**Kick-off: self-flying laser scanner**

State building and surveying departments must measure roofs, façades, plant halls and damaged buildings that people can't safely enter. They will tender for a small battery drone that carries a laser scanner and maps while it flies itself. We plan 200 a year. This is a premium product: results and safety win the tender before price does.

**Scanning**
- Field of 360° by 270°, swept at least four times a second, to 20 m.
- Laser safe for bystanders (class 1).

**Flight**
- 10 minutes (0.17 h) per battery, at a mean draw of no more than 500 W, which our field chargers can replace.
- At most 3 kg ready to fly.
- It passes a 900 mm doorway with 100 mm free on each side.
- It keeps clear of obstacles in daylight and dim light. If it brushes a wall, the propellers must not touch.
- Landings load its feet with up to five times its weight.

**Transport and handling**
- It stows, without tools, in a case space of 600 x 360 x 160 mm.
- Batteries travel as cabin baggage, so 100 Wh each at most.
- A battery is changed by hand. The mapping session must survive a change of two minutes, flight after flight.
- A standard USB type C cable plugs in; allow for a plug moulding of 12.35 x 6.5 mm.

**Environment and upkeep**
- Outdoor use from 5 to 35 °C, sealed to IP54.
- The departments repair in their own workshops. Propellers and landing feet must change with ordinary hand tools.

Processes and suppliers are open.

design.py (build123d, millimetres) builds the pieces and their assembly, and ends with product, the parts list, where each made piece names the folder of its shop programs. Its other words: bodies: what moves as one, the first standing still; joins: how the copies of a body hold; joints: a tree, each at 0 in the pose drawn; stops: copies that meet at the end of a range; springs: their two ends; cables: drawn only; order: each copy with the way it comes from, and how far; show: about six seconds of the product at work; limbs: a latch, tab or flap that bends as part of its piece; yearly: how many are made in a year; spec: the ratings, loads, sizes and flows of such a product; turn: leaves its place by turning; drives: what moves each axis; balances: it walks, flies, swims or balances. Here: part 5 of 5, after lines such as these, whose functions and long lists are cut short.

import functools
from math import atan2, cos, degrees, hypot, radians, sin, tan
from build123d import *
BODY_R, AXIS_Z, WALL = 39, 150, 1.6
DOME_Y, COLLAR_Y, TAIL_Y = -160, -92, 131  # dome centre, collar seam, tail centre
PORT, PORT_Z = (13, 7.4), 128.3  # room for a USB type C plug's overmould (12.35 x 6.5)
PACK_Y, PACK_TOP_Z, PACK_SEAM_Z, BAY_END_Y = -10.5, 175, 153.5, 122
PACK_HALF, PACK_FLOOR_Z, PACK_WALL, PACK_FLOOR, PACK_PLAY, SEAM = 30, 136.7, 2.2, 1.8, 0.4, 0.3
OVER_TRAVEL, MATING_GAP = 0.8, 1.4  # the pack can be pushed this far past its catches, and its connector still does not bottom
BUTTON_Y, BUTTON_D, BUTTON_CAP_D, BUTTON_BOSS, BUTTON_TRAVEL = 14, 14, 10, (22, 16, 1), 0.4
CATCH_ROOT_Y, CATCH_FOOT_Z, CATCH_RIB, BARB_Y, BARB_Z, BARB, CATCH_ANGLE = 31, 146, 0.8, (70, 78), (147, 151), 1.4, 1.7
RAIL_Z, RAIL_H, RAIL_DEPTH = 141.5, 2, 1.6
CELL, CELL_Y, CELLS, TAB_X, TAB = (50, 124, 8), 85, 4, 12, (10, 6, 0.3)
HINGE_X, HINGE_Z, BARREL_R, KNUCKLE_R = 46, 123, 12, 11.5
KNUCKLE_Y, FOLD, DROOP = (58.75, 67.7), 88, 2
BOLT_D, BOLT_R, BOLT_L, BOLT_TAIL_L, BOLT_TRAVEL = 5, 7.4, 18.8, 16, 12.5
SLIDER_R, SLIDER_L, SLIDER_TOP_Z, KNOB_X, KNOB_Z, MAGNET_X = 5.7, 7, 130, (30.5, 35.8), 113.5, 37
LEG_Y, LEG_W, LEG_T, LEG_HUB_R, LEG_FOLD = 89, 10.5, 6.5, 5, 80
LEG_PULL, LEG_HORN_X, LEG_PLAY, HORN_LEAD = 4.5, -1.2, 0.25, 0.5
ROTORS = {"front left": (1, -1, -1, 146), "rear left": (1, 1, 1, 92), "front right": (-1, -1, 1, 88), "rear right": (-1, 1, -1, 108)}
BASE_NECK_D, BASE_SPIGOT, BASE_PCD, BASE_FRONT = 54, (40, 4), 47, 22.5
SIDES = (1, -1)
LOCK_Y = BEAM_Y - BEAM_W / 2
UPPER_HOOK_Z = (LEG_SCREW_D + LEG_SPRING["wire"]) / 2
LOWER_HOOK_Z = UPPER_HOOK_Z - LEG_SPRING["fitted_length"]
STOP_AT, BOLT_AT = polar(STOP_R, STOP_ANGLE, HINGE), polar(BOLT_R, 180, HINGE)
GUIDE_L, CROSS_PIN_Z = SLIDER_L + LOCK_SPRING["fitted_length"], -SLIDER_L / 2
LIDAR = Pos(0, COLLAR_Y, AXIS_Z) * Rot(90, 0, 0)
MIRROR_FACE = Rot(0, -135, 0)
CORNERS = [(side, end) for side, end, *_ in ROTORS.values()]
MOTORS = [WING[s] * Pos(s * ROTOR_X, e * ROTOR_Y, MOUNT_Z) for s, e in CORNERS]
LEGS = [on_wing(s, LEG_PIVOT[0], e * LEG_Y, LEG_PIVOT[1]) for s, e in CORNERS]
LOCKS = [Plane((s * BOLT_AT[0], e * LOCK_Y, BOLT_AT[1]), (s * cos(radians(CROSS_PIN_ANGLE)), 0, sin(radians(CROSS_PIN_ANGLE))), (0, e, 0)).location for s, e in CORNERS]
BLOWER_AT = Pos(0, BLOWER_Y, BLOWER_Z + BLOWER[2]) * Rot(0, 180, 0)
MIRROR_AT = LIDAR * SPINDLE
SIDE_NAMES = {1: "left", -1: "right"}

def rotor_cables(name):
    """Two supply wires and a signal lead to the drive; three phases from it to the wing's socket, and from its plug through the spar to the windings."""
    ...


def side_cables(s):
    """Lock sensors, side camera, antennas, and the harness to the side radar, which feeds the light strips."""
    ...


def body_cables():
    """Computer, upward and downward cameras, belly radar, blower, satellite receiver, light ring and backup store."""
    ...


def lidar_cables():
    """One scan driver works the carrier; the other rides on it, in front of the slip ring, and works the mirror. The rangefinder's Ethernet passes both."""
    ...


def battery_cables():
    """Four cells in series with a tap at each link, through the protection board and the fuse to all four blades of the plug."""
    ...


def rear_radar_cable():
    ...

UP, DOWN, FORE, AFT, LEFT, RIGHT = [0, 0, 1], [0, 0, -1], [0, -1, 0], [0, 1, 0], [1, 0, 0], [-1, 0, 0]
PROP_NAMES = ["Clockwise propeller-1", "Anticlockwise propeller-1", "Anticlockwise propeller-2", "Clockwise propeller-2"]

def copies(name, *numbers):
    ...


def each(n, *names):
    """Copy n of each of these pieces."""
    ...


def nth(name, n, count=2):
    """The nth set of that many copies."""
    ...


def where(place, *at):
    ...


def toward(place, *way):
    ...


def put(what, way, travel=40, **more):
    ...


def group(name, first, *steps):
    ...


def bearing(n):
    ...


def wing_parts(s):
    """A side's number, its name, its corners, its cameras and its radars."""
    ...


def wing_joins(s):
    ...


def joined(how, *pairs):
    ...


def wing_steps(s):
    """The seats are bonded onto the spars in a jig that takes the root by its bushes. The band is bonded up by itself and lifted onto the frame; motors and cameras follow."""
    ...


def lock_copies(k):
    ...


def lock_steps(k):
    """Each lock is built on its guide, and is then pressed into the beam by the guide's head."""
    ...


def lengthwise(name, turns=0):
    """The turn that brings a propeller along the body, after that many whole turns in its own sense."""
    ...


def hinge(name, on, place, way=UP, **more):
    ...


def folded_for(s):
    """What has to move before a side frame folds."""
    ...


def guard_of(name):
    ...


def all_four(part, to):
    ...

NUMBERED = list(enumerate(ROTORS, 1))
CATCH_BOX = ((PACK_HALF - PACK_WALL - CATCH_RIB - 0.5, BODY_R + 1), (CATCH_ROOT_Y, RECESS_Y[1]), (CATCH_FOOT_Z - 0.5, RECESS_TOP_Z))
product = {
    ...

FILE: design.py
    # "press": pins, bolt guides and the motor shafts' ends are tight in their sizes; bushes come oversize for their bores; the carrier's bearings are light push fits, held by nut and retainer
    # The motor shafts and the mirror rotor slide into their bearings with retaining compound; the mirror's bearings cure under a preload weight
    # "glue": epoxy on spars, guards, drain meshes, stators, magnets and optics, on nylon after a plasma pass; retaining compound on the yoke's barrels;
    # a soft sealant that can be cut on hull, belly, light ring, pod bezels, windows, power switch, wing sockets and battery cover
    # Pads, gaskets, antennas, mesh and desiccant stick by their own backing, and cells, blower and belly radar by foam tape
    # The wire sleeves, the phases' slots in the motor seats and the leads' notches in the belly are potted once their wires are in; the lock bolts are greased
    "joins": [
        *wing_joins(1), *wing_joins(-1),

        *joined("press", *[(f"{pin}-{k}", f"Hinge beam-{2 - k % 2}") for pin in ("Hinge pin", "Stop pin", "Bolt guide") for k, _ in NUMBERED], *[(c, "Hinge beam-1") for c in nth("Front dowel", 1)], *[(c, "Hinge beam-2") for c in nth("Dowel", 1)],
                ("Dowel-3", "Lidar base-1"), *[(c, "Lidar base-1") for c in nth("Carrier bearing outer ring", 1)], *[(c, "Carrier hub-1") for c in nth("Carrier bearing inner ring", 1)],
                each(1, "Slip ring rotor", "Slip ring sleeve"), each(1, "Slip ring sleeve", "Carrier hub"), *[each(k, "Wing plug", "Wing socket") for k in (1, 2)],
                *[each(k, "Lock pin", part) for k, _ in NUMBERED for part in ("Lock bolt", "Lock slider")]),
        *joined("glue", *[each(k, "Lock magnet", "Lock slider") for k, _ in NUMBERED], *[(c, "Deck-1") for c in nth("Lock sensor", 1, 4) + nth("Wing socket", 1) + nth("Gap pad", 1, 4)],
                *[(c, "Hull-1") for c in nth("Antenna", 1, 4)], *[(c, "Belly-1") for c in nth("Hinge beam", 1) + nth("Wing socket", 1)],
                ("Backup store-2", "Tower-1"), ("Camera window-4", "Hull-1"), ("Camera window-5", "Belly-1"), ("Radar-4", "Belly-1"), *[each(1, *two) for two in [
                    ("Hull", "Deck"), ("Belly", "Deck"), ("Belly", "Hull"), ("Vent mesh", "Belly"), ("Duct gasket", "Belly"), ("Bay seal", "Hull"), ("Collar gasket", "Collar ring"),
                    ("Light ring", "Lidar base"), ("Collar ring", "Light ring"), ("Power switch", "Battery cover"), ("Desiccant", "Lidar base"), ("Balance weight", "Mirror rotor"), ("Pack fuse", "Battery tray"),
                    ("Blower housing", "Belly"), ("Thermal pad", "Compute module"), ("Satellite receiver", "Tower"), ("Backup store", "Tower"), ("Carrier stator", "Lidar base"), ("Carrier encoder reader", "Lidar base"), ("Carrier magnet ring", "Carrier hub"),
                    ("Carrier encoder disc", "Carrier hub"), ("Mirror housing", "Yoke"), ("Lens barrel", "Yoke"), ("Mirror stator", "Mirror housing"), ("Mirror encoder reader", "Mirror housing"), ("Mirror", "Mirror rotor"),
                    ("Mirror magnet ring", "Mirror rotor"), ("Mirror encoder disc", "Mirror rotor"), ("Receiver lens", "Lens barrel"), ("Rangefinder", "Lens barrel"), ("Battery cover", "Battery tray"),
                    ("Battery plug", "Battery tray"), ("Tail light", "Battery cover"), ("Cell", "Battery tray")]],
                *[(c, "Mirror housing-1") for c in nth("Bearing outer ring", 5)], *[(c, "Mirror rotor-1") for c in nth("Bearing inner ring", 5)],
                *zip(nth("Wire sleeve", 1, 5), each(1, "Lidar mount", "Mirror housing", "Lens barrel", "Bearing retainer", "Lidar mount")),
                *[copies("Cell", k, k + 1) for k in range(1, CELLS)], ("Cell pad-1", f"Cell-{CELLS}"), ("Thermistor-1", f"Cell-{CELLS}")),
        *joined("solder", *[each(1, *two) for two in [("Compute module", "Computer board"), ("Radio module", "Computer board"), ("USB socket", "Computer board"), ("Battery socket", "Power board"), ("Power switch", "Battery board")]]),
    ],
    "joints": [
        # Each frame is held by two bolts, of which only the front one is named; all four have a sensor
        *[hinge(f"{SIDE_NAMES[s]} frame", "body", Pos(s * HINGE_X, 0, HINGE_Z), (0, s, 0), range=[0, FOLD], after=folded_for(s), lifted=True,
                holds_by=[f"Lock bolt-{2 - s}", f"{SIDE_NAMES[s].capitalize()} root frame-1"]) for s in SIDES],
        *[hinge(f"{name} rotor", f"{name.split()[1]} frame", MOTORS[k - 1]) for k, name in NUMBERED],
        # The spring draws a leg that is down up into its horn's catch, and a folded one onto the flat of its head
        *[{**hinge(f"{name} leg", f"{name.split()[1]} frame", LEGS[k - 1] * Pos(0, 0, LEG_PULL), DOWN, about=toward(LEGS[k - 1], *AFT), range={"slide": [0, LEG_PULL], "turn": [0, LEG_FOLD]},
                   after={f"{name} leg.slide": LEG_PULL}, lifted=True, holds_by=[f"Leg-{k}", guard_of(name)]), "type": "turn-slide"} for k, name in NUMBERED],
        hinge("lidar carrier", "body", LIDAR * Pos(0, 0, BASE_FRONT)),
        hinge("lidar mirror", "lidar carrier", MIRROR_AT),
        hinge("blower", "body", BLOWER_AT),
        *[{**hinge(f"{name} lock", "body", Pos(s * BOLT_AT[0], e * LOCK_Y, BOLT_AT[1]), (0, -e, 0), range=[0, BOLT_TRAVEL]), "type": "slide"} for name, (s, e, *_) in ROTORS.items()],
        {**hinge("battery", "body", Pos(0, 0, RAIL_Z), AFT, range=[-OVER_TRAVEL, 150], comes_out=True, after={f"{side} catch": CATCH_ANGLE for side in SIDE_NAMES.values()}), "type": "slide"},
        {**hinge("power button", "battery", Pos(0, BUTTON_Y, PACK_TOP_Z), DOWN, range=[0, BUTTON_TRAVEL]), "type": "slide"},
        {**hinge("port plug", "body", Pos(0, TAIL_Y + BODY_R / 2, PORT_Z), AFT, range=[0, 15], loose=True), "type": "slide"},
    ],
    "limbs": [{"name": f"{SIDE_NAMES[s]} catch", "of": "Battery tray-1", "box": [list(c) for c in zip(sorted(s * x for x in CATCH_BOX[0]), *CATCH_BOX[1:])],
               "at": [s * (PACK_HALF - PACK_WALL / 2), CATCH_ROOT_Y, PACK_SEAM_Z], "axis": [0, 0, s], "range": [0, CATCH_ANGLE]} for s in SIDES],
    "stops": [
        *[{"joint": f"{SIDE_NAMES[s]} frame", "at": at, "between": [f"{SIDE_NAMES[s].capitalize()} root frame-1", f"Stop pin-{2 - s}"]} for s in SIDES for at in (0, FOLD)],
        *[{"joint": f"{name} leg.slide", "at": at, "between": each(k, "Leg", "Leg screw")} for k, name in NUMBERED for at in (0, LEG_PULL)],
        *[{"joint": f"{name} leg.turn", "at": at, "between": [f"Leg-{k}", guard_of(name)]} for k, name in NUMBERED for at in (0, LEG_FOLD)],
        *[{"joint": f"{name} lock", "at": 0, "between": [f"Lock slider-{k}", f"Hinge beam-{2 - k % 2}"]} for k, name in NUMBERED],
        *[{"joint": f"{name} lock", "at": BOLT_TRAVEL, "between": each(k, "Lock pin", "Bolt guide")} for k, name in NUMBERED],
        {"joint": "battery", "at": -OVER_TRAVEL, "between": ["Battery cover-1", "Hull-1"]},
    ],
    "springs": [
        *[{"copy": f"Lock spring-{k}", "from": [f"{name} lock", where(LOCKS[k - 1], 0, 0, -SLIDER_L)], "to": ["body", where(LOCKS[k - 1], 0, 0, -GUIDE_L)]} for k, name in NUMBERED],
        *[{"copy": f"Leg spring-{k}", "from": [f"{name} leg", where(LEGS[k - 1], 0, 0, LOWER_HOOK_Z)], "to": [f"{name.split()[1]} frame", where(LEGS[k - 1], 0, 0, UPPER_HOOK_Z)]} for k, name in NUMBERED],
    ],
    "drives": [
        *[{"joint": f"{name} rotor", "by": each(k, "Lift stator", "Lift magnet ring"), "rated": 0.12, "peak": 0.21, "speed": 60000} for k, name in NUMBERED],
        {"joint": "lidar carrier", "by": each(1, "Carrier stator", "Carrier magnet ring"), "rated": 0.02, "peak": 0.05, "speed": 1800},
        {"joint": "lidar mirror", "by": each(1, "Mirror stator", "Mirror magnet ring"), "rated": 0.004, "peak": 0.008, "speed": 36000},
        {"joint": "blower", "by": each(1, "Blower housing", "Blower impeller"), "rated": 0.0005, "peak": 0.001, "speed": 54000},
    ],
    "balances": True,
    #   14.8 V, 20 A peak each: four motor drives with a current limit, two 18 AWG wires in, three phases out through wing connector, hinge and spar, sensorless, command from the flight board.
    #   14.8 V, 1.5 A, fused at 3 A, held up by the backup stores: computer board with its module; it makes 3.3 V for the radio, and 5 V for the blower and, over their coax, the five cameras.
    #   5 V, 0.4 A, from the same held rail: flight board and light ring. The flight board makes 3.3 V, 0.2 A for inertial sensor, barometer, satellite receiver and the four lock sensors.
    #   5 V, 1.2 A, from a converter of its own, over two contacts, with a fuse in each branch: radars and light strips (band harness of four 30 AWG cores, CAN).
    #   14.8 V, 0.8 A, fused at 1.5 A: fixed scan driver (carrier motor and encoder) and, over the slip ring, the carried one (mirror motor and encoder) and the rangefinder; each driver makes its own 5 V.
    # The scan goes to the computer over Ethernet, through the slip ring; the rangefinder's SYNC pulses latch both encoders.
    # While the pack is changed the two backup stores (2.2 Wh) keep computer, radio and flight board alive for about six minutes; all else is off. The power board refills each at 0.2 A, by a charger of its own.
    # There are no brakes. The stop is a command from the tablet that disables the drives; the pack's button cuts the supply.
    "cables": [*[c for name in ROTORS for c in rotor_cables(name)], *side_cables(1), *side_cables(-1), rear_radar_cable(), *body_cables(), *lidar_cables(), *battery_cables()],
    "order": [
        # lidar head
        group("mirror", "Mirror rotor-1", put("Mirror-1", toward(MIRROR_AT * MIRROR_FACE, *UP)), put("Mirror encoder disc-1", LEFT)),
        group("spindle", "Mirror housing-1", put("Wire sleeve-2", DOWN), put(bearing(9), RIGHT), put(bearing(10), LEFT), put("Mirror encoder reader-1", RIGHT), put("@mirror", RIGHT), put("Mirror magnet ring-1", LEFT), put("Mirror stator-1", LEFT),
              put("Balance weight-1", LEFT)),
        group("optics", "Lens barrel-1", put("Wire sleeve-3", UP), put("Receiver lens-1", LEFT), put("Rangefinder-1", RIGHT)),
        group("hub", "Carrier hub-1", put("Carrier encoder disc-1", AFT), put("Slip ring sleeve-1", AFT)),
        group("mount", "Lidar mount-1", put(copies("Wire sleeve", 1, 5), AFT), put(each(1, "Slip ring body", "Slip ring rotor"), FORE), put(nth("Slip ring screw", 1), AFT)),
        group("lidar", "Lidar base-1", put("Dowel-3", AFT), *[put(each(k, "Carrier bearing outer ring", "Carrier bearing inner ring"), FORE) for k in (1, 2)], put("Bearing retainer-1", FORE), put(nth("Retainer screw", 1, 3), FORE),
              put("Wire sleeve-4", FORE), put(each(1, "Carrier encoder reader", "Desiccant"), FORE), put("@hub", FORE), put("Carrier nut-1", AFT), put("Carrier magnet ring-1", AFT), put("Carrier stator-1", AFT),
              put("Light ring-1", AFT), put("Light board-1", AFT), put("Collar ring-1", AFT), put(nth("Collar screw", 1, 3), AFT), put("Collar gasket-1", AFT), put("Base seal-1", AFT), put("@mount", AFT), put(nth("Lidar screw", 1, 4), AFT),
              put("Yoke-1", FORE), put(nth("Yoke screw", 1), FORE), put(nth("Spacer", 1), FORE), put("Scan driver-2", FORE), put(nth("Long yoke screw", 1), FORE), put("@spindle", LEFT, 50), put("@optics", RIGHT),
              put(nth("Barrel screw", 1), FORE), put("Dome seal-1", FORE, 85), put("Dome window-1", FORE, 85)),
        # side frames, tower, covers and battery
        *wing_steps(1), *wing_steps(-1),
        *[lock_steps(k) for k, _ in NUMBERED],
        group("front beam", "Hinge beam-1", put(nth("Front dowel", 1), UP), put("@lock 1", AFT), put("@lock 3", AFT)),
        group("rear beam", "Hinge beam-2", put(nth("Dowel", 1), UP), put("@lock 2", FORE), put("@lock 4", FORE)),
        group("power", "Power board-1", put("Battery socket-1", AFT)),
        group("tower", "Tower-1", put("Flight board-1", AFT), put(nth("Board screw", 1), AFT), put("Scan driver-1", FORE), put(nth("Board screw", 2), FORE),
              put("Camera-4", UP), put(nth("Camera screw", 4), UP), put("Satellite receiver-1", UP), put("Backup store-1", LEFT), put("Backup store-2", RIGHT)),
        group("computer", "Computer board-1", put(each(1, "Compute module", "Radio module", "USB socket"), DOWN), put("Thermal pad-1", DOWN)),
        group("hull", "Hull-1", put("Camera window-4", UP), *[put(f"Antenna-{k}", DOWN) for k in range(1, 5)]),
        group("belly", "Belly-1", put("Camera window-5", DOWN), put(each(1, "Vent mesh", "Duct gasket"), UP), put("Camera-5", UP), put(nth("Camera screw", 5), UP), put("Radar-4", UP), put(each(1, "Blower housing", "Blower impeller"), UP)),
        group("battery board", "Battery board-1", put(each(1, "Power switch", "Power button"), UP)),
        group("battery cover", "Battery cover-1", put("Tail light-1", AFT)),
        group("battery", "Battery tray-1", put("Battery plug-1", FORE), put("Pack fuse-1", UP), *[put(f"Cell-{k + 1}", UP, 50) for k in range(CELLS)], put(each(1, "Cell pad", "Thermistor"), UP), put("@battery board", UP), put(nth("Board screw", 5), UP),
              put("@battery cover", UP)),
        # aircraft
        {"put": ["Deck-1"]}, put(nth("Lock sensor", 1, 4) + nth("Wing socket", 1) + nth("Gap pad", 1, 4), DOWN), put("@front beam", DOWN), put("@rear beam", DOWN), put(nth("Deck screw", 1), UP), put(nth("Motor drive", 1, 4), DOWN), put(nth("Drive screw", 1, 8), DOWN),
        put("@computer", DOWN), put("Heat sink-1", DOWN), put(nth("Sink screw", 1, 4), DOWN), put("@lidar", UP, 90), put(nth("Mount screw", 1), UP), put("@tower", UP, 80), put(nth("Tower screw", 1), DOWN),
        *[put(f"@{SIDE_NAMES[s].capitalize()} wing", [s, 0, 0], aside={c: [0, -CORNERS[k - 1][1] * BOLT_TRAVEL, 0] for k in wing_parts(s)[2] for c in lock_copies(k)}) for s in SIDES],
        *[put(each(k, "Hinge pin", "Stop pin"), [0, ROTORS[name][1], 0], 25) for k, name in NUMBERED],
        # the flight board's leads are plugged in before the power board covers it
        {"put": ["@power"], "path": [[0, 1.3, 0], [0, 0, 60]]}, put(copies("Board screw", 5, 6, 7, 8), AFT),
        put("@hull", UP, 80), put(nth("Front hull screw", 1) + nth("Rear hull screw", 1), DOWN), put("Bay seal-1", AFT),
        *[{"put": [f"Wing plug-{n}"], "path": [[6 * s, 0, 0], [0, 0, -30]]} for n, s in enumerate(SIDES, 1)],
        put("@belly", DOWN), put(nth("Belly screw", 1, 4), DOWN), put("Port plug-1", AFT, 15),
        *[put(what, toward(MOTORS[k - 1], *DOWN), 20) for k, _ in NUMBERED for what in (PROP_NAMES[k - 1], nth("Propeller screw, thread lock", k))],
        put("@battery", AFT, 200),
    ],
    "show": [
        {"light": True, "move": {"lidar carrier": -180, "lidar mirror": 720}, "seconds": 0.6, "steady": True},
        {"move": {"lidar carrier": -1080, "lidar mirror": 4320, "blower": 3600, **{f"{name} rotor": lengthwise(name, 6) for name in ROTORS}}, "seconds": 3, "steady": True},
        {"move": all_four("leg.slide", LEG_PULL), "seconds": 0.2},
        {"move": {**all_four("leg.turn", LEG_FOLD), **all_four("lock", BOLT_TRAVEL)}, "seconds": 0.7},
        {"move": {"left frame": FOLD, "right frame": FOLD}, "seconds": 1.2},
        {"move": {"left frame": 0, "right frame": 0}, "seconds": 1},
        {"move": {**all_four("leg.turn", 0), **all_four("lock", 0)}, "seconds": 0.5},
        {"move": all_four("leg.slide", 0), "seconds": 0.2},
    ],
    "spec": {"size": [600, 530, 190], "grams": 2700, "volts": 14.8, "watts": 500, "ip": 54, "run_hours": 0.17, "use": "outdoor", "celsius": [5, 35]},
}
